**Background**

Archive operators want a 4U rack storage server holding 60 hard drives and eight solid-state drives, with its own two-processor computer. Drives fail often, and one technician must replace them while the server runs.

**Goals**

- Take 60 drives of 26.1 x 101.6 x 147 mm (0.69 kg, 9 W each) and eight SSDs of 15 x 69.85 x 100.45 mm.
- Drives, SSDs, fans, power supplies and two SAS expander modules change without tools while running.
- Freeing a drive takes at most 25 N of finger force. A drive not freed withstands a 50 N pull.
- An expander's connector takes up to 150 N to mate. Seating the module may need at most 30 N per hand.
- Either of two supplies carries the whole load.
- At 1,350 W and 35 °C inlet air, the air warms by at most 20 K, also with one fan stopped.

**Constraints**

- 19-inch rack: 482.6 mm over the ears, holes 465.1 mm apart, 450 mm opening.
- The rack's slides are 7 mm thick and cover the lowest 85 mm of each side, from 50 mm behind the front. They take headed studs, and a sprung pawl on each locks the chassis home.
- The chassis is pulled out with up to 150 N, sometimes on one side only.
- The rack's fixed cover closes the top, 173 mm above the chassis underside.
- Overall depth at most 1,100 mm, leaving room for cables.
- At most 45 kg without drives, for a two-person lift.
- Supplies: CRPS format, 73.5 x 40 x 185 mm, 2,000 W, 200 to 240 V, 10 A C14 inlet.
- Computer: a bought board of 305 x 272 mm, two 165 W processors, six full-height PCIe slots.
- Volume: 2,000 a year. Factory cost at most €2,500 without drives, SSDs, processors and memory.

# The design

**1. What the brief loads**

- Sixty drives weigh 60 x 0.69 = 41.4 kg, all of it between the slides.
- Cooling 1,350 W at a 20 K rise needs 1,350 / (1.15 x 1,005 x 20) = 0.058 m³/s, or 58 l/s. I aim for 15 K, which needs 78 l/s.
- The supplies lose about 75 W, so the 12 V side carries 1,275 / 12 = 106 A.
- A one-sided 150 N pull goes through one handle and its two pivots, 75 N each.

**2. Sixty drives under a 173 mm cover**

Loading from the front fails on area: drives lying flat go six high and four wide, which is 24. The drives therefore stand upright, connector down, and lift out from above once the chassis is pulled forward. A drive's foot is at 10 mm, its top at 157 mm, and a 13 mm carrier head brings it to 170 mm.

Turned broadside, four 105.8 mm carriers fill 423 of the 429.6 mm inside width and face the air with their broad sides. Edge-on, twelve at 28.5 mm pitch take 342 mm. The rest gives a 54.6 mm centre channel and a 14.1 mm duct at each side. Five rows of twelve make the sixty.

**3. Fresh air for the rows behind**

With five rows in line, the last breathes air warmed by 48 drives, 432 W. I move the front row's two banks outward by 14.75 mm, about half a pitch. This opens an inlet on each side of the centre channel. Slanted baffles behind the front row send its warm air into the side ducts and fresh air to row two. The last row then sits behind 36 drives, 324 W.

Four 80 mm fans pull from behind the drives. Three 120 mm fans would also fit the width, but a stopped one takes a third of the fans away instead of a quarter. Their taller holders would also block the cable port at 58 mm height; mine end at 72 mm.

**4. A latch that one hand pinches**

A hold-down bar per row would save sixty latches, but opening it frees twelve running drives at once. Each carrier gets its own sprung latch, hollowed for a finger, and one fixed finger cup. Pinching the two draws the nose back 2.2 mm, and the same grip lifts the drive.

- The nose stands 1.6 mm out of the carrier. With 0.3 mm of play it engages 1.3 mm, and 1.0 mm when the carrier sits fully back.
- The spring has 0.6 mm wire, 5 mm outside diameter and 9 active coils, so its rate is 70,000 x 0.6⁴ / (8 x 4.4³ x 9) = 1.5 N/mm. Pressed 7.2 mm from free, it gives about 11 N.
- The lip over the nose is 2.9 mm high across a 12 mm window. In the 1.2 mm bay wall, 50 N gives (50 x 12 / 8) / (1.2 x 2.9² / 6) = 45 MPa.

Slots in the baseboard leave each drive socket on its own strip, so it can follow its plug.

**5. Thin sheet that carries the drives**

The tub is 1.2 mm galvanised DX51D and weighs about 772 x 962 x 1.2 x 7.85e-6 = 7 kg. At 2 mm it would weigh nearly 12 kg, against the lifting limit. The cage supplies stiffness instead: the channel walls are screwed to the middle of the floor, and the bay walls tie them to the duct walls, which are riveted to the tub's sides.

The tub is 432 mm wide where the slides run. Above 86 mm, riveted side shells make each wall a box 7 mm deep, 446 mm over both.

The handles are die-cast A380, on 4 mm shoulder rivets in 1.5 and 2 mm steel brackets. A wave washer holds them where they are put.

**6. Expanders and SSDs in the centre channel**

A direct push would take 150 N, so each expander module has two levers. From pivot to tip is 123 mm, and the toe bears on the partition 13 to 14 mm from the pivot, about 9:1. Each tip needs roughly 75 / 9 = 8 N. Behind the modules, four pairs of SSD bays have sprung carriers under a loose clear cover. Two bays are filled and six hold blanks.

**7. Processors in their own tunnel**

Two more fans in series draw air through one processor's heatsink and push it through the other's. A 30 mm aluminium foot lifts the fins to 65 to 139 mm height, in line with the fans. Both fans lift out under a flexible door with a turn button.

**8. Processes at 2,000 a year**

- Most sheet parts are laser-cut and bent, with inside radii of one thickness. The slotted front and rear panels and the fan wall are punched.
- The cost aim decides what repeats. Sixteen identical bay walls a server, 32,000 a year, pay for a progressive die. One spring serves drive latches and module sliders. Clear covers are flat polycarbonate cut on a steel-rule die, with no mould.
- Carriers, latches and cups, 120,000 of each a year, are moulded in PC-ABS V0 with draft. Fan holders and the shroud are moulded too.
- Processor sinks are skived; expander sinks are sawn from an extrusion.

**9. Bought parts**

Drives, SSDs, supplies, server board, processors, memory, controllers, 80 x 38 mm fans, expander chips, connectors, cables, a switch, light pipes, grommets, studs, standoffs, spacers, washers, nuts, inserts, rivets and screws.

**10. Order of assembly**

1. Press studs and standoffs into the tub; lay the insulating film; screw down baseboard and server board; fit processors, memory and sinks.
2. Lower in the front bay walls, inlet walls and drive cage; add caps, gap covers and strips.
3. Rivet on the front. Fasten the leads to the baseboard, then lower the fan cage.
4. Fit supply bays with the power board, then the rear panel, cards and retainer.
5. Rivet on ears, brackets and side shells; pin the handles.
6. Connect the power board's leads from above; fit shroud and tunnel, fans and door.
7. Insert supplies, modules, SSDs and, last, the drive carriers.

**11. Check against the brief**

| Target | Verdict |
|---|---|
| 60 drives, 8 SSDs | met for room and sockets; the data lanes are still to be laid |
| Changes without tools | met for units ready in their carriers or holders; a new drive, SSD or fan is first screwed into one, so the buyer must be asked to keep spares ready; live swaps to be tested |
| Release at most 25 N | to be tested; the spring takes 11 N, friction adds to it |
| 50 N on a latched drive | wall lip 45 MPa; moulded nose to be tested |
| Module seating at most 30 N | to be tested; about 8 N a hand by calculation, but the closed levers leave up to 0.6 mm of play above the connector's stop; its contacts must allow that, or the partitions' windows come lower |
| One supply carries all | met for the running load: 1,317 of 2,000 W with eight SSDs, 7 A mains at 200 V; all drives starting at once, at the usual 2 A each, add 60 x 15 = 900 W and overload it, so their start must be staggered and tested |
| Air rise at most 20 K | to be tested; it needs 58 l/s, and the four fans behind the drives are rated about 245 l/s in free air, three of them 184 less the backflow; the cage's resistance has to be worked out, also with the chassis out from under the cover |
| Rack faces | met: ears 482.6, holes 465.1, body 447 mm over rivet heads |
| Slides | met for width: 7 mm slides on the studs' 1.2 mm collars take 8.2 of the 9 mm a side; the rail catch's rivet heads stand 1.7 mm out and must become flush |
| 150 N pull | to be tested; with the pawl at its tip the rail catch takes 150 x 6.9 / (14.9 x 1.2² / 6) = 289 MPa, and DX51D guarantees no yield strength, so it needs a grade such as S350GD |
| Under the cover | met as drawn: 172 of 173 mm; the shroud's flatness must keep to the 1 mm left |
| Computer | met for room: 305 x 272 mm board, two processors, six full-height slots |
| Depth at most 1,100 mm | met: 1,003 mm, handles folded, leaving 97 mm for cables |
| 45 kg without drives | to be tested by weighing |
| €2,500 | not costed; needs quotes before release; shared dies, the shared spring and flat covers serve it |

**Trade-offs and open points**

- The fans have no backflow flaps, so a stopped one lets air return; they need them if the rise passes 20 K. Only weight and plug hold the four behind the drives down; a shake test must show whether they need a catch.
- The levers help a module in but not out; pulling it takes the connector's full force, still to be measured.
- The processors breathe air already warmed by the drives, and the second also gets the first one's heat. Their temperatures are not worked out yet.
- The boards carry power and management only. The SAS lanes and the service port's lines still have to be laid.

design.py (build123d, millimetres) builds the pieces and their assembly, and ends with product, the parts list, where each made piece names the folder of its shop programs. Its other words: bodies: what moves as one, the first standing still; joins: how the copies of a body hold; joints: a tree, each at 0 in the pose drawn; stops: copies that meet at the end of a range; springs: their two ends; cables: drawn only; order: each copy with the way it comes from, and how far; show: about six seconds of the product at work; limbs: a latch, tab or flap that bends as part of its piece; yearly: how many are made in a year; spec: the ratings, loads, sizes and flows of such a product; tools: tool points with their payload. Part 1 of 3:

FILE: design.py
"""4U top-loading storage server: 60 drives, 8 SSD bays, two I/O modules and a two-processor computer."""
from math import cos, radians, sin

from build123d import *


# Chassis: y = 0 is the front face, x = 0 the middle
# The rails, the cable arm and the top cover, which closes the air path and makes up the 175 of the 4U, stay with the rack
LENGTH, HEIGHT = 965, 170
T, TUB_T, BRACKET_T = 1, 1.2, 2  # sheet gauges; every bend has one thickness as its inside radius
TUB_X, LIP_X, SHELL_X, SHELL_Z = 216, 220.5, 223, (86, 159.5)
INSIDE_X, REAR_Y = TUB_X - TUB_T, LENGTH - T
RIVET_D, RIVET_HOLE, PIVOT_HOLE, RIVET_HEAD = 3, 3.1, 3.2, 0.5
BLIND_SPARE = 4  # a blind rivet is bought about this much longer than its grip
SHOULDER_D, SHOULDER_HOLE = 4, 4.3  # shoulder rivets, on which handles and levers turn
WAVE_GAP = 0.6  # what a rivet leaves its wave washer
STANDOFF_HOLE, SCREW_HOLE = 4.2, 3.4  # M3 clinch hardware, M3 clearance; every machine screw has a locking patch
TAB, TAB_PLAY, TAB_OUT, STAKE = 10, 0.2, 3, (0.3, 12)  # a loose tab stands out of its slot, a staked one is spread over it
CATCH_PLAY = 0.6  # over every latch when its unit is home
FILM_T, TOUCH_T, COVER_T = 0.3, 0.5, 1.5  # plastic sheet
DRAFT = 0.6
SIDES = (1, -1)

# Drive field
DRIVE = (26.1, 101.6, 147)  # SFF-8301 3.5 inch drive
PITCH, ROW_PITCH, BAY_L = 28.5, 110, 106.4
FRONT_BANK, REAR_BANK, BANK_W = 128.75, 114, 6 * PITCH
LATCH_STRIP_T = 1.5
ROWS = [T + LATCH_STRIP_T + BAY_L / 2] + [190 + n * ROW_PITCH for n in range(4)]
IN_BANK = [(n - 2.5) * PITCH for n in range(6)]
BAYS = [(s * (REAR_BANK if y > ROWS[0] else FRONT_BANK) + dx, y) for y in ROWS for s in SIDES[::-1] for dx in IN_BANK]
WALL_FACES = [(y + way * BAY_L / 2, way) for y in ROWS[1:] for way in SIDES]
FRONT_ROW_FACE = ROWS[0] + BAY_L / 2
CAGE_Z, WALL_TABS = 9, (47, 138)
RIB, RIB_Z, WALL_RIB, PANEL_RIB, RIB_ROUND = (6.4, 94), 83, 1.5, 3, 0.4  # the top's corners are rounded by this share of its width
WALL_RIBS = [n * PITCH for n in range(-2, 3)]
CHANNEL_X, DUCT_X, INLET_X = 27.3, REAR_BANK + BANK_W / 2 + 0.2, 2 * FRONT_BANK - TUB_X + T
STRIP_X, STRIP_RIVET, GAP_Y, NOSE_Y, STRIP_Y, STRIP_END = 121, 86, 124, 30, 590, 620
BAFFLE_ANGLE, BAFFLE_TAB = 6, (65, 6.5)
FEET = [(19.5, y) for y in (50, 120, 260, 433, 590)]

# Carrier: its origin is the middle of its top
CARRIER_W, CARRIER_L, CARRIER_HEAD, CARRIER_TOP = 28.1, 105.8, 13, 1.2
CHEEK, LEG, LEG_W = 36, 85, 19
DRIVE_X = -0.7
DRIVE_BASE = DRIVE_X + DRIVE[0] / 2
DRIVE_HOLES = [(DRIVE_BASE - 6.35, -CARRIER_HEAD - DRIVE[2] + z) for z in (28.5, 130.1)]
PLUG_AT, PLUG_DEPTH = (DRIVE_BASE - 3.5, 13.4), 5.5  # SFF-8482 plug
CUP_RIM, CUPS = 1, [(-22, -32), (33, 43)]  # middles of the wide and the narrow end
NOSE_W, NOSE_OUT, NOSE_Z, LATCH_TRAVEL = 10, 1.6, -3.5, 2.2
SPRING_D, SPRING_WIRE, SPRING_FREE, SPRING_L, SPRING_Y, SPRING_Z = 5, 0.6, 23, 18, -2, -4
LATCH_TOP, LATCH_FRONT, SLIDE_W, CUP_W, TROUGH = -CARRIER_TOP - 0.1, 0.05 - DRIVE[1] / 2, 24.4, 24.6, (5.5, SPRING_Z - 2.7)

# Baseboard
BASE_Z, BASE_T, BASE_X, BASE_Y = 4, 2.4, 212, (2.6, 680)
BASE_TOP = BASE_Z + BASE_T
BASE_SCREWS = [(x, y) for y in (22, 123, 245, 355, 465, 590, 670) for x in (-195, -100, 100, 195)]
FOOT_SCREWS = [(s * x, y) for x, y in FEET for s in SIDES]
DRIVE_SOCKETS = [(x + PLUG_AT[0], y + PLUG_AT[1]) for x, y in BAYS]
SUSPENSION = [(x + s * 6.5, y) for x, y in DRIVE_SOCKETS for s in SIDES if x + s * 6.5 < BASE_X - 5]
SUSPENSION_CUT = (2, 56)

# Centre channel
LANES = [-13.9, 13.9]
PARTITION_TABS, CROSS_Z = (30, 155), 90
MODULE_Y, MODULE_BAY, MODULE_W, MODULE_L, MODULE_Z = 193, 312, 25, 311.2, (16, 162)
LEVER_Y, LEVER_W, LEVER_H, LEVER_TIP, LEVER_OPEN, TOE = 143, 22.2, 7, 20, 70, (15.5, 6)
LEVER_STOP = (12 * cos(radians(LEVER_OPEN)) - (TOE[1] + SHOULDER_D / 2) * sin(radians(LEVER_OPEN)) + LEVER_Y,
              -12 * sin(radians(LEVER_OPEN)) - (TOE[1] + SHOULDER_D / 2) * cos(radians(LEVER_OPEN)) + MODULE_Z[1])
MODULE_PINS = [(s * y, z) for y, z in ((LEVER_Y, MODULE_Z[1]), LEVER_STOP, (147, 24)) for s in SIDES]
CARD_X, CARD_T, CARD_Z, CARD_SIZE, FINGERS = -7.5, 1.6, 22, (276, 122), (90, 12.5)
CARD_SCREWS = [(s * 130, z) for s in SIDES for z in (8, 114)]
CHIP_AT, CHIP = (-30, 65), (35, 3)
CHIP_SINK, CHIP_FIN, CHIP_FINS = (48, 2.5, 13), 1.2, [(n - 4.5) * 5.2 for n in range(10)]
SLIDER_TRAVEL, SLIDER_SPRING_Z, NECK, NECK_FOOT = 2.5, -7, (SPRING_L / 2, SPRING_L / 2 + 2.4), -10
SSD = (15, 69.85, 100.45)  # SFF-8201 2.5 inch drive
SSD_PITCH, SSD_TOP, SSD_W, SSD_L, SSD_X, SSD_BLANKS = 76, 167.5, 25.6, 74.4, -9.2, 6
SSD_PARTITIONS, COVER_END = [352.5 + n * SSD_PITCH for n in range(5)], 667.5
SSD_BAYS = [(x, y + SSD_PITCH / 2) for y in SSD_PARTITIONS[:4] for x in LANES]
SSD_FOOT = HEIGHT - CARRIER_HEAD - DRIVE[2] - SSD_TOP
SSD_HOLES = [(s * 30.86, SSD_FOOT + z) for s in SIDES for z in (14, 90.6)]
SSD_SOCKETS = [(x + SSD_X + 3.5, y + 4.8) for x, y in SSD_BAYS]
MODULE_SOCKETS = [(x + CARD_X + CARD_T / 2, MODULE_Y) for x in LANES]
MODULE_PARTITIONS = [MODULE_Y + s * (MODULE_BAY + T) / 2 for s in SIDES]
ARM_X, ARM_Y, ARM_ROOT, ARM_FOOT, BARB_Z = (1.8 - SSD_W / 2, -1), (35.1, 37), -40, -54, -13
ARM_PEGS, PEG_D, PEG_HEAD = [(y, ARM_ROOT - 8) for y in (24, 31)], 3, (5, 1.6)

# Front
SLOT, SLOT_PITCH, SLOT_TOP = (4.6, 15), 17, 135
BANK_RIBS = [FRONT_BANK + (n - 3) * PITCH for n in range(6)]
PANEL_RIBS = sorted(s * x for x in [BANK_RIBS[0] / 3] + BANK_RIBS for s in SIDES)
LAMP_X, LAMP_Z, LAMP_PITCH = -149, 12.5, 7.2
FRONT_LAMPS = [(LAMP_X + n * LAMP_PITCH, LAMP_Z) for n in (-1, 0, 1)]
STRIP_RIVETS, NOSE_RIVETS = [(x, 149) for x in (-152, -66, 77, 163)], [(0, 160), (0, 150.5)]
NOSE_TOP_RIVETS = [(s * 5, 11) for s in SIDES]
PANEL_RIVETS = [(8.5, z) for z in (12, 76, 158)]
PIVOT, HANDLE_Z, HANDLE_H, HANDLE_T, HANDLE_FACE = (227, 8), 86.5, 127, 4, -22
HANDLE_W, HANDLE_EDGE = 69, 1.5 * SHOULDER_D  # its outer edge, from the pivot
EAR_Y, EAR_X, RACK_X = 30, 241.3, 232.55  # EIA-310 rack: 482.6 over all, holes 465.1 apart
RACK_HOLES = [n * 44.45 + z - 3.3 for n, z in ((2, 6.35), (2, 22.23), (2, 38.1), (3, 6.35))]
EAR_TOP, UPPER_T, EAR_HOLE, EAR_SINK, RIVET_SINK = 154, 1.5, 6.6, 9, 4.9
EAR_RIVETS = [(y, z) for y in (44, 64) for z in (98, 144)]
UPPER_X, LOWER_TOP, PIVOT_SHOULDERS = 232, HANDLE_Z - HANDLE_H / 2 + 0.1, (7.4, 5)
UPPER_RIVETS = [(UPPER_X + s * 4.5, 146.5) for s in SIDES]
LOWER_RIVETS = [(23, 11), (37, 11)]

# Side walls, as (y, z)
RAIL_STUDS = [(y, z) for y in (344, 593, 792, 910) for z in (27, 59)] + [(131, 17), (131, 36)]
SHELL_RIVETS = [(y, 138) for y in (119, *ROWS[1:], 593)] + [(652, 147), (791, 147), (659, 94), (799, 94), (891, 94)]
CAP_Y, CAP_RIVETS = (GAP_Y + STRIP_Y) / 2, (-237, 0, 237)
DUCT_RIVETS = [(y, 17.5) for y in (202, 313, 427, 539)] + [(CAP_Y + dy, 162.5) for dy in CAP_RIVETS]
CATCH_Y, CATCH_Z = 92, 29
CATCH_RIVETS = [(CATCH_Y + dy, CATCH_Z) for dy in (9, 21)]
FAN_WALL_RIVETS = [(676, z) for z in (37, 63, 162.5)]
REAR_RIVETS = [(955, z) for z in (24, 72)]
BRIDGE_Y, BRIDGE_RIVET = (944.5, LENGTH), (951, 162.5)

# Fans and shroud
FAN, FAN_HOLES, FAN_BORE = (80, 38), 71.5, 76  # 80 mm fan
HOLDER, FAN_DROP, FAN_PITCH, FAN_BAY = (88, 40, 96), 53.5, 90, 41
FAN_SCREWS = [(s * FAN_HOLES / 2, k * FAN_HOLES / 2 - FAN_DROP) for s in SIDES for k in SIDES]
FAN_WALL_Y, FAN_TOP, TUNNEL_FAN_TOP = 688, 168, 157
FAN_Y = FAN_WALL_Y - FAN_BAY / 2
TUNNEL_X, TUNNEL_Y, TUNNEL_W, TUNNEL_SCREW = 11, 797, 89, (34, 97)
FANS = [(s * STRIP_X + k * FAN_PITCH / 2, FAN_Y, FAN_TOP) for s in SIDES for k in SIDES]
FANS += [(TUNNEL_X, TUNNEL_Y + s * (FAN_BAY + T) / 2, TUNNEL_FAN_TOP) for s in SIDES[::-1]]
FAN_PLUG_Y, FAN_SOCKET = -12, (14, 10)
DIVIDERS, DIVIDER_TABS = [n * FAN_PITCH for n in (-1, 0, 1)], (84, 138)
THUMB_X, THUMB_Z = (81, 0, -15), 160
THUMBS = [(STRIP_X + x, THUMB_Z) for x in THUMB_X[:2]] + [(-STRIP_X + x, THUMB_Z) for x in THUMB_X[::2]]
SHROUD_Y, SHROUD_X, SHROUD_TOP, SHROUD_T, DECK_Z, LEDGE_Z = (691, 944), 213, 172, 2, 160, 166
SHROUD_SCREWS = [(x, 697.5) for x in (89, 179, -59, -150)]
SHROUD_SLOT = (4.6, SCREW_HOLE)  # the first screw locates the shroud, the others stand in slots
TUNNEL_SCREWS = [(TUNNEL_X + s * TUNNEL_SCREW[0], TUNNEL_Y + k * TUNNEL_SCREW[1]) for k in SIDES[::-1] for s in SIDES]
DOOR_Y, DOOR_T, STRIP_T, BUTTON_Y, BUTTON_D, BUTTON_H = (719, 884), 0.8, 1.5, 715, 22, 2.9
DOOR_SCREWS = TUNNEL_SCREWS[2:] + [(TUNNEL_X, TUNNEL_SCREWS[2][1])]
CABLE_PORTS, CABLE_PORT = [(160, 24), (-150, 58)], (44, 20)

# Computer
SERVER_X, SERVER_Y, SERVER_Z = (-188, 117), (690, 962), 25
SERVER_TOP = SERVER_Z + 1.6
SERVER_SCREWS = [(-165, 700), (-165, 840), (-165, 945), (-104, 780), (-62, 930), (85, 745), (108, 700), (108, 920), (TUNNEL_X, 695), (TUNNEL_X, TUNNEL_Y)]
CPU_Y, CPU_Z = 70, (31, 35)
CPUS = [(TUNNEL_X, TUNNEL_Y + s * CPU_Y) for s in SIDES[::-1]]
SINK, SINK_EAR, SINK_ROOT, FIN, FIN_PITCH, FIN_L, FIN_H, FIN_COUNT = (86, 72), 6, 30, 0.8, 2, 52, 74, 43
SINK_HOLES = [(s * 36, k * 30.5) for s in SIDES for k in SIDES]
SINK_POSTS = [(x + dx, y + dy) for x, y in CPUS for dx, dy in SINK_HOLES]
DIMM_SLOTS = [(x + way * n * 7.5, y) for x, y, way in ((61, 830, 1), (-41, 772, -1)) for n in range(8)]

# Rear panel
REAR_TOP, SILL = 164, (-195, 112)
SILL_RIVETS = [(x, 11.5) for x in (102, -55, -180)]
IO_AT, IO_WINDOW = (31, 47), (158.75, 44.45)  # ATX I/O aperture
CARD_SLOTS, SHELF_Z, SHELF_X = [-82.2 - n * 20.32 for n in range(6)], 137, (-199, -66)  # PCIe pitch
CONTROLLER_SLOTS = (3, 5)
BRACKET_W, BLANK_T, BRACKET_SCREW = 18.42, 0.8, (9, 971.5)
TIP_GUIDE, TIP_GUIDES = (1.5, 5), [(x + s * 7.4, 21.5) for x in CARD_SLOTS for s in SIDES]  # embossed, not lanced
SHELF_SCREWS = [(x + BRACKET_SCREW[0], BRACKET_SCREW[1]) for x in CARD_SLOTS]
RETAINER_SCREWS, EARTH_NUTS = [(-60, 146), (-205.5, 146)], [(-207.5, z) for z in (16, 26)]  # the nuts take a two-hole earth lug
COUPLER_AT, BUTTON_AT = (135.4, 57.3), (143, 28)
COUPLER_RIVETS = [(COUPLER_AT[0], COUPLER_AT[1] + s * 14.4) for s in SIDES]
REAR_LAMPS = [(139.5 + n * LAMP_PITCH, 11.4) for n in (-1, 0, 1)]
PANEL_BOARD_AT, PANEL_BOARD, PANEL_BOARD_SCREWS = (137, 21), (26, 32), [(130, 31), (130, 20)]
SUPPLY, SUPPLY_X, SUPPLY_PLAY = (40, 185, 73.5), 187, 0.4  # CRPS
SUPPLY_Z = [44.15 + n * (SUPPLY[2] + 2 * SUPPLY_PLAY + 2 * T) for n in (0, 1)]
SUPPLY_HALF = (SUPPLY[0] / 2 + SUPPLY_PLAY, SUPPLY[2] / 2 + SUPPLY_PLAY)
SUPPLY_EAR, SUPPLY_FOOT = (-30, 11.4), (-204, -30)
SUPPLY_EAR_RIVETS = [(SUPPLY_X + SUPPLY_EAR[0], z + s * SUPPLY_EAR[1]) for z, s in zip(SUPPLY_Z, (-1, 1))]
SUPPLY_RIVETS = [(LENGTH + SUPPLY_FOOT[0], z + SUPPLY_FOOT[1]) for z in SUPPLY_Z]
POWER_X, POWER_Y, POWER_T, POWER_POSTS = SUPPLY_X - SUPPLY_HALF[0] - T + 4, (716, 776), 2, [(-216, s * 26) for s in SIDES]
POWER_SCREWS = [(LENGTH + y, z + dz) for z in SUPPLY_Z for y, dz in POWER_POSTS]
POWER_Z = (SUPPLY_Z[0] - 35, SUPPLY_Z[1] + 35)

# Where the cables end
BASE_FEED, BASE_LUG_Z, POWER_LUG_X = (150, 670), BASE_TOP + 10, POWER_X + POWER_T + 6  # the lugs lie on the terminals' tops
BASE_FEEDS = [(BASE_FEED[0] + dx, BASE_FEED[1]) for dx in (-12, 12)]  # 12 V and return
POWER_FEEDS, SERVER_FEEDS = [(724, z) for z in (54, 34)], [(724, z) for z in (110, 130)]
SERVER_PLUG, DATA_PLUGS = (85, 712), [(CABLE_PORTS[1][0] + dx, 668) for dx in (22, 0)]
SERVICE_PLUG, FAN_PLUGS = (117, 668), [(x, y + FAN_PLUG_Y) for x, y, z in FANS]
CONTROL_PLUG = (730, sum(SUPPLY_Z) / 2)

ADD, CUT = Mode.ADD, Mode.SUBTRACT
AXES = {"x": (Plane.YZ, Vector(1, 0, 0)), "y": (Plane.XZ, Vector(0, 1, 0)), "z": (Plane.XY, Vector(0, 0, 1))}


# Features. Each is sketched across an axis, in the other two coordinates, and runs along that axis over a span.
def lay(sketch, axis, span, mode=ADD, taper=0):
    plane, along = AXES[axis]
    way = along * (1 if span[1] > span[0] else -1)
    faces = (Pos(along * span[0]) * plane.location * sketch).faces()
    extrude([f if f.normal_at().dot(way) > 0 else -f for f in faces], amount=abs(span[1] - span[0]), taper=taper, mode=mode)


def pattern(places, size, r):
    with BuildSketch() as sketch:
        with Locations(*places):
            if 2 * r < min(size):
                RectangleRounded(*size, r) if r else Rectangle(*size)
            elif size[0] == size[1]:
                Circle(r)
            else:
                SlotOverall(max(size), min(size), rotation=90 * (size[1] > size[0]))
    return sketch.sketch


def pads(axis, places, size, span, r=0, mode=ADD, taper=0):
    lay(pattern(places, size, r), axis, span, mode, taper)


def windows(axis, places, size, span, r=0):
    pads(axis, places, size, span, r, CUT)


def slots(axis, places, size, span):
    pads(axis, places, size, span, min(size) / 2, CUT)


def vents(axis, span, *fields):
    """Fields of round-ended slots, each as (places, size), pierced together."""
    lay(Sketch([face for places, size in fields for face in pattern(places, size, min(size) / 2).faces()]), axis, span, CUT)


def pins(axis, places, d, span, mode=ADD, taper=0):
    pads(axis, places, (d, d), span, d / 2, mode, taper)


def holes(axis, places, d, span):
    pins(axis, places, d, span, CUT)


def profile(axis, corners, span, r=0, mode=ADD, taper=0):
    with BuildSketch() as sketch:
        Polygon(*corners, align=None)
        if r:
            fillet(sketch.vertices(), r)
    lay(sketch.sketch, axis, span, mode, taper)


def block(xs, ys, zs, mode=ADD, taper=0, r=0):
    pads("z", [(sum(xs) / 2, sum(ys) / 2)], (abs(xs[1] - xs[0]), abs(ys[1] - ys[0])), zs, r, mode, taper)


def fold(axis, middle_line, t, span):
    with BuildSketch() as sketch:
        with BuildLine():
            FilletPolyline(*middle_line, radius=1.5 * t)
        trace(line_width=t)
    lay(sketch.sketch, axis, span)


def ribs(places, size, face, h, t):
    """Embosses with walls at 45 degrees in a sheet that stands across y; they rise by h from its face."""
    back = t if h > 0 else -t
    foot = [side + 2 * abs(h) for side in size]
    for start, mode in ((face, ADD), (face - back, CUT)):
        pads("y", places, foot, (start, start + h), abs(h) + RIB_ROUND * min(size), mode, 45)


def collars(axis, places, sheet):
    """Drawn M3 collars on the second face of the sheet."""
    top = 2 * sheet[1] - sheet[0]
    pins(axis, places, 3 + T, (sheet[1], top))
    holes(axis, places, 3, (sheet[0], top))


def both(size):
    return -size, size


def grid(us, vs):
    return [(u, v) for u in us for v in vs]


def steps(first, pitch, count):
    return [first + n * pitch for n in range(count)]


def mirrored(half):
    return half + [(-u, v) for u, v in reversed(half) if u]


def left(piece):
    return piece.mirror(Plane.YZ)


# Chassis
def make_tub():
    mid, wall = TUB_T / 2, TUB_X - TUB_T / 2
    rivets = (PANEL_RIVETS + EAR_RIVETS + LOWER_RIVETS + SHELL_RIVETS + DUCT_RIVETS + CATCH_RIVETS
              + FAN_WALL_RIVETS + REAR_RIVETS + [BRIDGE_RIVET])
    with BuildPart() as tub:
        fold("y", mirrored([(LIP_X, HEIGHT - mid), (wall, HEIGHT - mid), (wall, mid)]), TUB_T, (2.2, REAR_Y))
        block((SILL[0] - 2, SILL[1] + 2), (REAR_Y - 4, REAR_Y), (0, TUB_T), CUT)
        fold("x", [(REAR_Y - 6, mid), (REAR_Y - mid, mid), (REAR_Y - mid, 16.5)], TUB_T, SILL)
        holes("y", SILL_RIVETS, RIVET_HOLE, (REAR_Y - TUB_T, REAR_Y))
        holes("x", rivets, RIVET_HOLE, both(TUB_X))
        holes("x", SUPPLY_RIVETS, RIVET_HOLE, (0, TUB_X))
        holes("x", RAIL_STUDS, 4, both(TUB_X))
        windows("x", grid([FRONT_ROW_FACE + mid], WALL_TABS), (TUB_T + TAB_PLAY, TAB + TAB_PLAY), both(TUB_X))
        holes("z", BASE_SCREWS + FOOT_SCREWS + SERVER_SCREWS, STANDOFF_HOLE, (0, TUB_T))
    return tub.part


def make_side_shell():  # forms the step in the side wall
    low, high, x = SHELL_Z[0] + T / 2, SHELL_Z[1] - T / 2, SHELL_X - T / 2
    with BuildPart() as shell:
        fold("y", [(TUB_X, low), (x, low), (x, high), (TUB_X, high)], T, (EAR_Y + 0.5, REAR_Y))
        holes("x", SHELL_RIVETS, RIVET_HOLE, (SHELL_X - T, SHELL_X))
    return shell.part

def make_front_panel():
    high, low = steps(SLOT_TOP, -SLOT_PITCH, 7), steps(SLOT_TOP - SLOT_PITCH / 2, -SLOT_PITCH, 7)
    between = [(a + b) / 2 for a, b in zip(PANEL_RIBS, PANEL_RIBS[1:])] + [s * (PANEL_RIBS[-1] + PITCH / 2) for s in SIDES]
    beside, narrow = [x + s * 9 for x in PANEL_RIBS for s in SIDES], 3.9  # moved off the ribs' slopes
    on_rib = [RIB_Z + n * 18.75 for n in range(-2, 3)]  # clear of the ribs' ends

    def free(places):
        return [(x, z) for x, z in places if abs(x - LAMP_X) > 16 or z > 30]

    with BuildPart() as panel:
        for span in ((4, SHELL_Z[0] - 2), (146, HEIGHT - 4)):
            fold("z", mirrored([(TUB_X + T / 2, 15), (TUB_X + T / 2, T / 2)]), T, span)
        block(both(SHELL_X), (0, T), (SHELL_Z[0], 144))
        fold("x", [(-7, HEIGHT - T / 2), (T / 2, HEIGHT - T / 2), (T / 2, TUB_T + T / 2), (14, TUB_T + T / 2)], T, both(TUB_X - T))
        for s in SIDES:
            block((s * (TUB_X - 4), s * TUB_X), (0, 14), (0, TUB_T + 2 * T), CUT)
        ribs(grid(PANEL_RIBS, [RIB_Z]), RIB, T, PANEL_RIB, T)
        holes("y", FRONT_LAMPS, 3, (0, T))
        holes("y", STRIP_RIVETS + NOSE_RIVETS, RIVET_HOLE, (0, T))
        holes("x", PANEL_RIVETS, RIVET_HOLE, both(TUB_X + T))
        vents("y", (0, 6),
              (free(grid(between, low) + grid(PANEL_RIBS, low[-1:])), SLOT),
              (grid(beside, high), (narrow, SLOT[1])),
              (grid(PANEL_RIBS, on_rib), (4.2, 16.5)),
              (grid(between + PANEL_RIBS, [SLOT_TOP + 5]), (SLOT[0], SLOT[0])),
              (free(grid(beside, [low[-1] - 5])), (narrow, narrow)),
              (free(grid(steps(-7 * PITCH, PITCH / 4, 57), [0])), (SLOT[0], 28)))  # these run round the bottom bend
    return panel.part


def latch_windows(xs, span):
    windows("y", grid(xs, [HEIGHT + NOSE_Z + CATCH_PLAY - 2]), (NOSE_W + 2, 4), span, 0.6)


def make_latch_strip():  # the front row's latch seats
    back = T + LATCH_STRIP_T
    with BuildPart() as strip:
        pads("y", [(0, HEIGHT - 13.25)], (2 * INSIDE_X - 1, 26.5), (T, back), 1)
        latch_windows([x for x, y in BAYS[:12]], (T, back))
        holes("y", STRIP_RIVETS + NOSE_RIVETS, RIVET_HOLE, (T, back))
        pins("y", STRIP_RIVETS, RIVET_SINK, (back, back - 0.9), CUT, 45)
    return strip.part


def make_status_bezel():
    with BuildPart() as bezel:
        pads("y", [(0, 1)], (29, 18), (0, -1.5), 1, taper=1)
        pads("y", [(0, -6.8)], (28, 2), (-1, -4), 0.8, taper=1)
        holes("y", [(x - LAMP_X, 0) for x, z in FRONT_LAMPS], 3.2, (0, -1.5))
    return bezel.part


def make_handle(drilled=True):
    """The origin is on the pivot. Two lugs on each arm meet the front panel's flange, shut and open; between them the arm is relieved."""
    reach, back, middle = PIVOT[0] - TUB_X - T - 0.1, HANDLE_FACE + HANDLE_T, (HANDLE_EDGE - HANDLE_W / 2, 0)
    with BuildPart() as handle:
        with BuildSketch() as loop:
            with Locations(middle):
                Rectangle(HANDLE_W, HANDLE_H)
            fillet(loop.vertices().group_by(Axis.X)[0], 10)
            fillet(loop.vertices().group_by(Axis.X)[-1], 1.5)
        lay(loop.sketch, "y", (back, HANDLE_FACE), taper=2)
        pads("y", [middle], (41, 100), (back, HANDLE_FACE), 10, CUT, -2)
        fillet(handle.faces().sort_by(Axis.Y)[0].edges(), 1.2)
        for s in SIDES:
            pads("y", [((HANDLE_EDGE - reach) / 2, s * (HANDLE_H - 4.6) / 2)], (HANDLE_EDGE + reach, 4.6), (back, reach), 1.5, taper=DRAFT)
        with BuildSketch() as relief:
            with Locations((-7.5, 5.5)):
                Rectangle(20, 20)
            with Locations((reach, -reach)):
                RectangleRounded(4 * reach - 1, 4 * reach - 1, reach - 0.5, mode=CUT)
        lay(relief.sketch, "z", both(HANDLE_H), CUT)
        if drilled:
            holes("z", [(0, 0)], SHOULDER_HOLE, both(HANDLE_H))
    return handle.part


def make_touch_strip():
    with BuildPart() as strip:
        pads("y", [(HANDLE_EDGE - HANDLE_W + 7.5, 0)], (6.5, 49), (HANDLE_FACE, HANDLE_FACE - TOUCH_T), 1.5)
    return strip.part


def make_rack_ear(drilled=True):
    x, y = TUB_X + BRACKET_T / 2, EAR_Y - BRACKET_T / 2
    with BuildPart() as ear:
        fold("z", [(x, 72), (x, y), (EAR_X, y)], BRACKET_T, (84, EAR_TOP))
        block((TUB_X, TUB_X + 2 * BRACKET_T), (0, 72), (84, 88), CUT)
        holes("x", EAR_RIVETS, RIVET_HOLE, (TUB_X, EAR_X))
        holes("y", UPPER_RIVETS, RIVET_HOLE, (0, EAR_Y))
        holes("y", grid([RACK_X], RACK_HOLES), EAR_HOLE, (0, EAR_Y))
        if drilled:
            pins("y", grid([RACK_X], RACK_HOLES), EAR_SINK, (EAR_Y - BRACKET_T, EAR_Y - 0.8), CUT, 45)
            pins("y", UPPER_RIVETS, RIVET_SINK, (EAR_Y, EAR_Y - 0.9), CUT, 45)  # flush against the rack's post
    return ear.part


def make_upper_bracket():
    y, z = EAR_Y - BRACKET_T - UPPER_T / 2, EAR_TOP - UPPER_T / 2
    with BuildPart() as bracket:
        fold("x", [(y, 141.5), (y, z), (2, z)], UPPER_T, (2 * UPPER_X - EAR_X, EAR_X))
        holes("y", UPPER_RIVETS, RIVET_HOLE, (0, EAR_Y))
        holes("z", [PIVOT], RIVET_HOLE, (0, EAR_TOP))
    return bracket.part


def make_lower_bracket():
    x, top = TUB_X + BRACKET_T / 2, LOWER_TOP
    with BuildPart() as bracket:
        fold("y", [(x, 5), (x, top - BRACKET_T / 2), (235, top - BRACKET_T / 2)], BRACKET_T, (16, EAR_Y - 1))
        block((TUB_X, TUB_X + BRACKET_T), (16, 44), (5, top - 6))
        block((TUB_X + 6.5, 235), (2, 20), (top - BRACKET_T, top))
        holes("x", LOWER_RIVETS, RIVET_HOLE, (TUB_X, EAR_X))
        holes("z", [PIVOT], RIVET_HOLE, (0, top))
    return bracket.part


def make_rail_catch():
    with BuildPart() as catch:
        fold("z", [(TUB_T / 2, 27), (TUB_T / 2, 0), (7.5, 0)], TUB_T, both(9))
        holes("x", [(y - CATCH_Y, 0) for y, z in CATCH_RIVETS], RIVET_HOLE, (0, TUB_T))
    return catch.part


def make_rear_panel():
    y, sheet, columns = LENGTH - T / 2, (LENGTH, REAR_Y), steps(147.5, -7.2, 28)
    runs = [(columns[::2], 146, 4), (columns[1::2], 137.5, 4), ([-55], 128.5, 6), ([-64], 120, 5), ([-199], 113, 5), ([-206.5], 121.5, 5)]
    long = [place for xs, top, count in runs for place in grid(xs, steps(top, -SLOT_PITCH, count))]
    short = grid(columns[::2], [82.5]) + grid(columns[1::2], [150.5]) + [(-64, 39), (-206.5, 40.5)]
    with BuildPart() as panel:
        fold("z", mirrored([(INSIDE_X - T / 2, 948), (INSIDE_X - T / 2, y)]), T, (18, 82))
        fold("x", [(y, 100), (y, REAR_TOP - T / 2), (940, REAR_TOP - T / 2)], T, both(INSIDE_X - 6))
        profile("y", mirrored([(TUB_X, 0), (TUB_X, 16), (INSIDE_X - 3, 16), (INSIDE_X - 3, 84), (TUB_X, 84), (TUB_X, SHELL_Z[0]),
                               (SHELL_X, SHELL_Z[0]), (SHELL_X, REAR_TOP - 2 * T)]), sheet)
        block((SHELF_X[0] - 2, SHELF_X[1] + 2), sheet, (SHELF_Z - 3, 154), CUT)
        fold("x", [(y, SHELF_Z - 6), (y, SHELF_Z - T / 2), (977, SHELF_Z - T / 2)], T, SHELF_X)
        collars("z", SHELF_SCREWS, (SHELF_Z, SHELF_Z - T))
        ribs(TIP_GUIDES, TIP_GUIDE, REAR_Y, -T, T)
        windows("y", grid(CARD_SLOTS, [75.5]), (14, 95), sheet)
        windows("y", grid(CARD_SLOTS, [126.5]), (10, 7), sheet)
        windows("y", [IO_AT], IO_WINDOW, sheet)
        windows("y", [(SUPPLY_X, sum(SUPPLY_Z) / 2)], (2 * SUPPLY_HALF[0] + 2 * T, 2 * (SUPPLY_Z[1] - SUPPLY_Z[0])), sheet)
        windows("y", [COUPLER_AT], (15.5, 17.5), sheet)
        windows("y", [BUTTON_AT], (5.5, 5.5), sheet)
        holes("y", SILL_RIVETS + SUPPLY_EAR_RIVETS + COUPLER_RIVETS + REAR_LAMPS, RIVET_HOLE, sheet)
        holes("y", PANEL_BOARD_SCREWS + RETAINER_SCREWS + EARTH_NUTS, STANDOFF_HOLE, sheet)
        holes("x", REAR_RIVETS, RIVET_HOLE, both(INSIDE_X))
        vents("y", sheet, (long, (5, SLOT[1])), (short, (5, 6.5)))
    return panel.part


def make_rear_bridge():
    x, y, z = INSIDE_X - T / 2, BRIDGE_Y[0] + T / 2, HEIGHT - T / 2
    with BuildPart() as bridge:
        fold("y", mirrored([(x, 157), (x, z)]), T, (BRIDGE_Y[0] + 2.5, REAR_Y - 0.5))
        fold("x", [(y, REAR_TOP), (y, z), (y + 10, z)], T, both(INSIDE_X - 3))  # closes the slot over the rear panel
        holes("x", [BRIDGE_RIVET], RIVET_HOLE, both(INSIDE_X))
    return bridge.part


def make_rear_overlay():
    with BuildPart() as overlay:
        pads("y", [(139.5, 18.5)], (27, 34), (LENGTH, LENGTH + FILM_T), 1)
        holes("y", REAR_LAMPS, RIVET_HOLE, (LENGTH, LENGTH + 1))
        windows("y", [BUTTON_AT], (5.5, 5.5), (LENGTH, LENGTH + 1), 0.5)
    return overlay.part


def make_card_retainer():
    sheet, columns = (LENGTH, LENGTH + T), steps(-72, -7.2, 18)
    with BuildPart() as retainer:
        pads("y", [(-132.75, 150.25)], (156, 22.5), sheet, 2)
        slots("y", grid(columns[::2], [153.5]) + grid(columns[1::2], [146.5]), (5, 11), sheet)
        holes("y", grid(columns[::2], [143.5]) + grid(columns[1::2], [156.5]), 5, sheet)
        holes("y", RETAINER_SCREWS, SCREW_HOLE, sheet)
    return retainer.part


def slot_bracket():
    """PCIe full-height bracket; the origin is where the rear panel's inner face meets the shelf."""
    half, y = BRACKET_W / 2, BRACKET_SCREW[1] - REAR_Y
    fold("x", [(-BLANK_T / 2, -10), (-BLANK_T / 2, BLANK_T / 2), (11.4, BLANK_T / 2)], BLANK_T, (-7, 7))
    profile("y", mirrored([(5.1, -119.2), (5.1, -110), (half, -110), (half, -4)]), (-BLANK_T, 0))
    block((0, 12.8), (3, 11.4), (0, BLANK_T))
    holes("z", [(BRACKET_SCREW[0], y)], SCREW_HOLE, (0, BLANK_T))


def make_slot_blank():
    with BuildPart() as blank:
        slot_bracket()
        holes("y", grid(both(4.4), steps(-8, -4.8, 21)) + grid([0], steps(-10.4, -4.8, 20)), 3.3, (-BLANK_T, 0))
    return blank.part


def make_supply_bay():  # behind the rear panel
    """CRPS bay; the origin is the middle of the supply's face."""
    x, z, floor = SUPPLY_HALF[0] + T / 2, SUPPLY_HALF[1] + T / 2, (-SUPPLY_HALF[1] - T, -SUPPLY_HALF[1])
    wall, foot = INSIDE_X - SUPPLY_X - T / 2, SUPPLY_FOOT[0]
    with BuildPart() as bay:
        fold("y", [(x, 21 - z), (x, -z), (-x, -z), (-x, z), (x, z), (x, z - 21)], T, (-186, -4))
        block((-x - T / 2, -x + T / 2), (-224, -4), both(z - 1.5))
        fold("z", [(-x, -10), (-x, -1.5 * T), (SUPPLY_EAR[0] - 6, -1.5 * T)], T, both(18))
        block((-3, x - 3), (foot, -180), floor)
        fold("y", [(-3, -z), (wall, -z), (wall, 13 - z)], T, (foot - 8, foot + 8))
        holes("x", [SUPPLY_FOOT], RIVET_HOLE, (0, 30))
        holes("x", POWER_POSTS, STANDOFF_HOLE, (0, -30))
        holes("y", grid([SUPPLY_EAR[0]], both(SUPPLY_EAR[1])), RIVET_HOLE, (-3, 0))
        windows("z", [(8, -12.2)], (12, 8), both(z + T))  # seat of the supply's latch
    return bay.part


# Drive cage
def make_bay_wall(staked=True, inner=DUCT_X - REAR_BANK, t=T):
    """Its face is at y = 0, and the bays lie toward +y. Its tabs pass through a wall of thickness t at each end, and are staked there."""
    sheet, (head, spread) = (-TUB_T, 0), STAKE
    with BuildPart() as wall:
        pads("y", [(0, (CAGE_Z + HEIGHT) / 2)], (2 * inner - 0.2, HEIGHT - CAGE_Z), sheet, 1)
        pads("y", grid([0], WALL_TABS), (2 * (inner + t + (0 if staked else head * spread / TAB)), TAB), sheet)
        if staked:
            pads("y", grid(both(inner + t + head / 2), WALL_TABS), (head, spread), sheet)
        ribs(grid(WALL_RIBS, [RIB_Z]), RIB, 0, WALL_RIB, TUB_T)
        slots("y", grid(WALL_RIBS, [RIB_Z - 23, RIB_Z + 23]), (3.8, 43), (-TUB_T, WALL_RIB))
        windows("y", grid(IN_BANK, [RIB_Z - 25, RIB_Z + 25]), (14, 45), sheet, 3)
        windows("y", grid(WALL_RIBS, [22]), (22, 16), sheet, 3)
        latch_windows(IN_BANK, sheet)
    return wall.part


def make_front_bay_wall(staked=True):
    return make_bay_wall(staked, INSIDE_X - FRONT_BANK, TUB_T)


def wall_slots(span):
    windows("x", grid([y + way * TUB_T / 2 for y, way in WALL_FACES], WALL_TABS), (TUB_T + TAB_PLAY, TAB + TAB_PLAY), span)


def make_channel_wall():
    x, z, sheet = CHANNEL_X + T / 2, HEIGHT - T / 2, (CHANNEL_X, CHANNEL_X + T)
    flanges = (NOSE_Y - 6, GAP_Y + 9), (STRIP_Y - 12, STRIP_Y + 14)
    with BuildPart() as wall:
        block(sheet, (flanges[0][0], SSD_PARTITIONS[-1] + 5), (CAGE_Z, HEIGHT))
        for start, end in flanges:
            block(sheet, (start - 1.5, end + 1.5), (HEIGHT - 3, HEIGHT), CUT)
            fold("y", [(x, HEIGHT - 6), (x, z), (INLET_X, z)], T, (start, end))
        for foot_x, y in FEET:
            fold("y", [(x, CAGE_Z + 2), (x, BASE_TOP + T / 2), (foot_x - 5, BASE_TOP + T / 2)], T, (y - 7, y + 7))
        holes("z", FEET, SCREW_HOLE, (0, CAGE_Z))
        holes("z", grid([STRIP_X - STRIP_RIVET], (NOSE_Y, GAP_Y, STRIP_Y)), RIVET_HOLE, (HEIGHT - T, HEIGHT))
        wall_slots(sheet)
        windows("x", grid(MODULE_PARTITIONS + SSD_PARTITIONS, PARTITION_TABS), (T + TAB_PLAY, 2 * TAB + TAB_PLAY), sheet)
    return wall.part


def make_duct_wall():
    x, lip, top = DUCT_X + T / 2, INSIDE_X - T / 2, HEIGHT - 1.5 * T
    with BuildPart() as wall:
        fold("y", [(lip, CAGE_Z + 2), (lip, 24), (x, 24), (x, top), (INSIDE_X - 2 * T, top)], T, (GAP_Y + 8, STRIP_Y - 12))
        holes("x", DUCT_RIVETS[:4], RIVET_HOLE, (INSIDE_X - T, INSIDE_X))
        wall_slots((DUCT_X, DUCT_X + T))
    return wall.part


def make_duct_cap():
    lip, top = INSIDE_X - T / 2, HEIGHT - T / 2
    with BuildPart() as cap:
        fold("y", [(DUCT_X, top), (lip, top), (lip, 157)], T, both(STRIP_Y - CAP_Y + 11))
        holes("x", [(y - CAP_Y, z) for y, z in DUCT_RIVETS[4:]], RIVET_HOLE, (INSIDE_X - T, INSIDE_X))
        holes("z", grid([STRIP_X + STRIP_RIVET], both(STRIP_Y - CAP_Y)), RIVET_HOLE, (HEIGHT - T, HEIGHT))
    return cap.part


def make_inlet_wall():
    x, z, rivet, slot = INLET_X - T / 2, HEIGHT - 1.5 * T, (GAP_Y - NOSE_Y) / 2, FRONT_ROW_FACE + TUB_T / 2 - (GAP_Y + NOSE_Y) / 2
    with BuildPart() as wall:
        fold("y", [(x, CAGE_Z), (x, z), (30, z)], T, both(38))
        block((30, INLET_X - 2 * T), both(rivet + 6), (z - T / 2, z + T / 2))
        holes("z", grid([STRIP_X - STRIP_RIVET], both(rivet)), RIVET_HOLE, (0, HEIGHT))
        windows("x", grid(both(slot), WALL_TABS), (TUB_T + TAB_PLAY, TAB + TAB_PLAY), (0, INLET_X))
    return wall.part


def make_baffle():
    """Sends the front row's warm air to the side duct, and fresh air to the rows behind."""
    with BuildPart() as baffle:
        block(both(77.5), both(T / 2), (CAGE_Z, HEIGHT - 2 * T))
        for s in SIDES:
            x = -s * BAFFLE_TAB[0]
            fold("x", [(0, HEIGHT - 6), (0, HEIGHT - T / 2), (s * 11.5, HEIGHT - T / 2)], T, (x - 7, x + 7))
            holes("z", [(x, s * BAFFLE_TAB[1])], RIVET_HOLE, (0, HEIGHT))
    return baffle.part


BAFFLE_RIVETS = [tuple((Rot(0, 0, BAFFLE_ANGLE) * Pos(-s * BAFFLE_TAB[0], s * BAFFLE_TAB[1])).position + (0, -1))[:2] for s in SIDES]


def make_gap_cover():
    with BuildPart() as cover:
        pads("z", [(0, -1)], (2 * STRIP_RIVET + 12, 24.6), both(T / 2), 1)
        holes("z", grid(both(STRIP_RIVET), [0]) + BAFFLE_RIVETS, RIVET_HOLE, both(T))
    return cover.part


def make_cage_strip():
    y, z = STRIP_END - T / 2, HEIGHT + T / 2
    with BuildPart() as strip:
        fold("x", [(ROWS[-1] + ROW_PITCH / 2, z), (y, z), (y, THUMB_Z - 8)], T, both(STRIP_RIVET + 5))
        holes("z", grid(both(STRIP_RIVET), [STRIP_Y]), RIVET_HOLE, (HEIGHT, HEIGHT + T))
        holes("y", grid(THUMB_X, [THUMB_Z]), STANDOFF_HOLE, (STRIP_END - T, STRIP_END))
    return strip.part


def make_nose_bracket():
    y = T + LATCH_STRIP_T + T / 2
    with BuildPart() as bracket:
        fold("x", [(y, 144), (y, HEIGHT - T / 2), (17, HEIGHT - T / 2)], T, both(11))
        holes("y", NOSE_RIVETS, RIVET_HOLE, (0, 5))
        holes("z", NOSE_TOP_RIVETS, RIVET_HOLE, (0, HEIGHT))
    return bracket.part


def make_nose_plate():
    sheet = (HEIGHT, HEIGHT + T)
    with BuildPart() as plate:
        profile("z", mirrored([(13, 1), (13, 9), (INLET_X, 22), (INLET_X, 36.5)]), sheet, 1)
        holes("z", NOSE_TOP_RIVETS + grid(both(STRIP_X - STRIP_RIVET), [NOSE_Y]), RIVET_HOLE, sheet)
        slots("z", [(0, 23)], (7, 4), sheet)
    return plate.part


def partition(top):
    pads("y", [(0, (12 + top) / 2)], (2 * CHANNEL_X - 0.2, top - 12), both(T / 2))
    pads("y", grid([0], PARTITION_TABS), (2 * CHANNEL_X + 2 * T, 2 * TAB), both(T / 2))
    block(both((T + TAB_PLAY) / 2), both(T), (0, CROSS_Z), CUT)
    windows("y", grid(LANES, (42, 82, 122)), (21, 36), both(T), 3)

def make_module_partition():  # takes the toes of the levers
    with BuildPart() as plate:
        partition(HEIGHT - T)
        toes = [x + s * (LEVER_W - TUB_T) / 2 for x in LANES for s in SIDES]
        windows("y", grid(toes, [MODULE_Z[1] + CATCH_PLAY - 7]), (3.2, 14), both(T))
    return plate.part


def make_ssd_partition():
    with BuildPart() as plate:
        partition(HEIGHT - COVER_T)
        windows("y", grid([x + sum(ARM_X) / 2 for x in LANES], [SSD_TOP + BARB_Z + CATCH_PLAY - 2.3]), (12, 4.6), both(T))
    return plate.part


def make_spine():  # halves the centre channel
    with BuildPart() as spine:
        block(both(T / 2), (NOSE_Y, SSD_PARTITIONS[-1] + 5), (BASE_TOP, SSD_TOP - 2))
        windows("x", grid(MODULE_PARTITIONS + SSD_PARTITIONS, [CROSS_Z + 40]), (T + TAB_PLAY, 80), both(T))
        windows("x", [(MODULE_Y + 41, BASE_TOP)], (20, 4), both(T))  # clears the lamps' tracks on the baseboard
    return spine.part


# Drive carrier
def finger_hole(ends, more=0):
    with BuildSketch() as egg:
        with Locations((0, ends[0])):
            Circle(9 + more)
        with Locations((0, ends[1])):
            Circle(5.5 + more)
        with BuildLine():
            rise = (9 - 5.5) / (ends[1] - ends[0])
            Polyline(*mirrored([((r + more) * (1 - rise**2) ** 0.5, y + (r + more) * rise) for r, y in zip((9, 5.5), ends)]), close=True)
        make_face()
    return egg.sketch


def finger_bowl(ends, top):
    lay(finger_hole(ends, 1.4), "z", (top, 0.3 - CARRIER_HEAD), taper=8)
    lay(finger_hole(ends), "z", (top, 1.8 - CARRIER_HEAD), CUT, 8)


def carrier_hollow():
    grow = (LEG - CARRIER_TOP) * sin(radians(0.5))
    with BuildPart() as hollow:
        pads("z", [(0, 0)], (24.8 + 2 * grow, DRIVE[1] + 2 * grow), (-LEG, -CARRIER_TOP), 0.5 + grow, taper=0.5)
    return hollow.part


def make_carrier():
    half_w, half_l = CARRIER_W / 2, CARRIER_L / 2
    with BuildPart() as carrier:
        block(both(half_w), both(half_l), (0, -CHEEK))
        block(both(LEG_W / 2), both(half_l), (0, -LEG))
        chamfer(carrier.faces().sort_by(Axis.Z)[0].edges().filter_by(Axis.Y), 3)
        add(carrier_hollow(), mode=CUT)
        block((-half_w, -LEG_W / 2), both(half_l), (-CARRIER_HEAD, -CHEEK), CUT)
        holes("x", [(0, -70)], 104, (LEG_W / 2, half_w))  # arch over the drive's motor
        for s in SIDES:
            profile("x", [(s * 24, -15), (s * 42, -15), (s * 42, -29)], (LEG_W / 2, half_w), 1.5, CUT)
        windows("x", [(-44, -6.5), (8, -6.5)], (8, 7), (LEG_W / 2, half_w), 0.8)
        for ends, more in zip(CUPS, (0, CUP_RIM + 0.1)):
            lay(finger_hole(ends, more), "z", (0, -CARRIER_TOP), CUT)
        with BuildSketch() as gloss:
            with Locations((0, (CUPS[0][0] + CUPS[1][0]) / 2)):
                Rectangle(16, 36)
            with Locations(*[(0, wide) for wide, narrow in CUPS]):
                Circle(13, mode=CUT)
            with Locations((0, -half_l)):
                Circle(7)
        lay(gloss.sketch, "z", (0, -0.25), CUT)
        windows("y", [(0, NOSE_Z - 2.4)], (NOSE_W + 0.4, 5.1), (-half_l, -half_l + 3))
        holes("y", DRIVE_HOLES[1:], 3.7, both(half_l))
        for s in SIDES:
            pins("y", DRIVE_HOLES[1:], 6.1, (s * half_l, s * (half_l - 1.2)), CUT, 45)
    return carrier.part


def make_latch():
    top, front, tip, rear = LATCH_TOP, LATCH_FRONT, -CARRIER_L / 2 - NOSE_OUT, -9
    wide, narrow = CUPS[0]
    ends = (wide - LATCH_TRAVEL - 1.6, narrow)
    with BuildPart() as latch:
        block(both(SLIDE_W / 2), (front, rear), (top, top - 1.5), r=0.8)
        block(both(SLIDE_W / 2), (front, -41), (top - 1.5, -10.5), taper=DRAFT, r=0.8)
        block(both(SLIDE_W / 2 - 1.5), (front + 1.5, -40), (-10.5, top - 1.5), CUT, DRAFT)
        with BuildSketch() as lip:
            with Locations((0, ends[0])):
                Circle(10.4)
                with Locations((0, 10)):
                    Rectangle(9, 10, mode=Mode.INTERSECT)
                Circle(9, mode=CUT)
        lay(lip.sketch, "z", (top, -0.4))
        finger_bowl(ends, top)
        block(both(2.2), (rear - 3, SPRING_Y), (top, SPRING_Z - 2.6), taper=DRAFT)
        profile("x", [(front + 1, NOSE_Z), (tip, NOSE_Z), (tip, NOSE_Z - 0.8), (tip + 1.8, NOSE_Z - 4), (front + 1, NOSE_Z - 4)], both(NOSE_W / 2))
    return latch.part


def make_finger_cup():
    top, front, seat = -CARRIER_TOP, -9 + LATCH_TRAVEL, SPRING_Y + SPRING_L
    with BuildPart() as cup:
        block(both(CUP_W / 2), (front, DRIVE[1] / 2 - 0.1), (top, top - 1.5), r=0.8)
        block(both(4.3), (front, seat + 1.6), (top, SPRING_Z - 4.2), taper=DRAFT)
        block(both(TROUGH[0] / 2), (front - 1, seat + 0.05), (top, TROUGH[1]), CUT, DRAFT)  # trough of the spring
        block(both(2), (front - 0.5, front + 1), (TROUGH[1], SPRING_Z - 4.2))  # land for the gate
        pads("z", grid(both(11.4), [8]), (1.8, 12), (top - 1.5, 0.1 - CARRIER_HEAD), taper=DRAFT)
        finger_bowl(CUPS[1], top)
        lay(finger_hole(CUPS[1], CUP_RIM) - finger_hole(CUPS[1]), "z", (top, -0.1))
    return cup.part


def make_spring():
    with BuildPart() as spring:
        pins("z", [(0, 0)], SPRING_D, (0, SPRING_L))
        holes("z", [(0, 0)], SPRING_D - 2 * SPRING_WIRE, (0, SPRING_L))
    return spring.part


# SSD carrier: its origin is the middle of its top
def make_ssd_carrier(staked=True):
    back, half, stand = -SSD_W / 2, SSD_L / 2, BASE_TOP - SSD_TOP
    deep, plate, foot = (back, SSD_W / 2), (back, ARM_X[0]), SSD_FOOT + 6
    seat, (head_d, head) = ARM_X[0] + 2, PEG_HEAD
    with BuildPart() as carrier:
        profile("x", mirrored([(half - 0.5, -1), (half - 0.5, foot), (20, foot), (20, stand)]), plate)
        windows("x", [(-4, -34)], (44, 36), plate, 4)
        windows("x", [(0, -105)], (44, 80), plate, 4)
        profile("x", [(-half, 0), (17, 0), (17, -8), (14.8, -8), (14.8, -2.2), (2.2 - half, -2.2), (2.2 - half, -14), (-half, -14)], deep, taper=DRAFT)
        pads("x", grid(both(half - 1.05), [foot + 48]), (2.1, 94), deep, taper=DRAFT)  # rails
        block((SSD_X + SSD[0] - 1, SSD_W), both(SSD_L), (foot + 13, foot + 83), CUT)  # air passes along the SSD's lid
        pins("x", ARM_PEGS, PEG_D, (back, seat + (0 if staked else head * (head_d / PEG_D) ** 2)))
        if staked:
            pins("x", ARM_PEGS, head_d, (seat, seat + head))
        pins("x", SSD_HOLES, 9, (back, SSD_X))
        holes("x", SSD_HOLES, 6.2, (back, back + 2))
        holes("x", SSD_HOLES, SCREW_HOLE, deep)
    return carrier.part


def make_ssd_latch():
    """A button on a springy arm, whose barb sits in the partition's window."""
    barb = SSD_L / 2 + 1.3
    with BuildPart() as latch:
        pads("x", [(28.5, ARM_ROOT - 7)], (17, 14), (ARM_X[0], ARM_X[0] + 2))
        holes("x", ARM_PEGS, PEG_D + 0.1, ARM_X)
        profile("x", [(ARM_Y[0], 0), (ARM_Y[1], 0), (ARM_Y[1], BARB_Z), (barb, BARB_Z), (barb, BARB_Z - 1), (ARM_Y[1], BARB_Z - 5),
                      (ARM_Y[1], ARM_FOOT), (ARM_Y[0], ARM_FOOT)], ARM_X, taper=DRAFT)
        pads("x", [(ARM_Y[1] - 8, -1)], (16, 2), (ARM_X[0], SSD_W / 2), taper=DRAFT)
    return latch.part


def make_ssd_cover():
    with BuildPart() as cover:
        block(both(CHANNEL_X - 0.3), (SSD_PARTITIONS[0] - 1, COVER_END), (HEIGHT - COVER_T, HEIGHT), r=2)
        holes("z", [(0, SSD_PARTITIONS[0] + 9)], 10, (0, HEIGHT))
    return cover.part


# I/O module: its origin lies under its middle
def module_side(sheet):
    top, end = MODULE_Z[1], MODULE_L / 2 - 2 * T
    profile("x", mirrored([(end, MODULE_Z[0]), (end, top + 5), (126, top + 5), (126, top - 2 * T)]), sheet)


def make_module_shell():
    x, end, top, open_side = -MODULE_W / 2 + T / 2, MODULE_L / 2 - T / 2, MODULE_Z[1] - T / 2, MODULE_W / 2 - T
    with BuildPart() as shell:
        module_side((x - T / 2, x + T / 2))
        fold("y", [(x, 150), (x, top), (open_side, top)], T, both(122))
        fold("z", [(open_side, -end), (x, -end), (x, end), (open_side, end)], T, (18, 144))
        windows("y", grid([1], steps(33, 24, 5)), (14, 21), both(MODULE_L), 2)
        for s in SIDES:
            block((-6.2, open_side), (s * (NECK[0] - SLIDER_TRAVEL), s * NECK[1]), (top - T, top + T), CUT)
        holes("x", MODULE_PINS, RIVET_HOLE, both(MODULE_W))
        holes("x", [(y, CARD_Z + z) for y, z in CARD_SCREWS], STANDOFF_HOLE, both(MODULE_W))
    return shell.part


def make_module_lid():
    sheet = (MODULE_W / 2 - T, MODULE_W / 2)
    with BuildPart() as lid:
        module_side(sheet)
        block(sheet, both(130), (150, MODULE_Z[1]))
        block(sheet, both(MODULE_L / 2), (MODULE_Z[0], 146))
        holes("x", MODULE_PINS, SHOULDER_HOLE, sheet)
    return lid.part


def make_lever():
    """The origin is on the pivot; the toes point to +y. They draw the module home, and it is pulled out by the open levers."""
    x, z, tip = (LEVER_W - TUB_T) / 2, LEVER_H - TUB_T / 2, LEVER_TIP - LEVER_Y
    with BuildPart() as lever:
        fold("y", mirrored([(x, 0), (x, z)]), TUB_T, (tip, 8))
        for s in SIDES:
            profile("x", [(-16, 0), (-10, -TOE[1]), (TOE[0], -TOE[1]), (TOE[0], 0)], (s * (x - TUB_T / 2), s * (x + TUB_T / 2)))
        holes("x", [(0, 0)], SHOULDER_HOLE, both(LEVER_W))
        windows("z", [(0, -4), (0, tip + 15)], (12, 9), (0, LEVER_H), 1)
        holes("z", grid([4], steps(-22, -5.5, 3)), 2.5, (0, LEVER_H))
    return lever.part


def make_slider():
    """Holds a lever's tip down; the origin is the middle of the module's top."""
    neck, lip = NECK, LEVER_H + 0.4
    with BuildPart() as slider:
        for half in (9, -9):
            profile("x", [(5, 0.15), (LEVER_TIP - 0.3, 0.15), (LEVER_TIP - 0.3, lip), (LEVER_TIP + 1.7, lip), (LEVER_TIP + 1.7, lip + 0.6),
                          (LEVER_TIP - 0.5, lip + 2.5), (LEVER_TIP - 2.4, lip + 2.5), (LEVER_TIP - 2.4, 2.3), (7, 2.3), (7, lip), (5, lip)],
                    (0, half), taper=DRAFT)
        for half in (MODULE_W / 2 - T - 0.2, -6):
            profile("x", [(neck[0], 1), (neck[0], NECK_FOOT), (neck[1], NECK_FOOT), (neck[1], -3.2), (18, -3.2),
                          (18, -T - 0.15), (neck[1], -T - 0.15), (neck[1], 1)], (0, half), taper=DRAFT)
        pins("y", [(0, SLIDER_SPRING_Z)], 3.4, (neck[0] + 1, neck[0] - 3.5))
    return slider.part


def make_module_board():
    w, h = CARD_SIZE
    with BuildPart() as board:
        profile("z", mirrored([(FINGERS[0] / 2, -FINGERS[1]), (FINGERS[0] / 2, 0), (w / 2, 0), (w / 2, h)]), (0, CARD_T), 1)
        holes("z", CARD_SCREWS, 3.2, (0, CARD_T))
    return board.part
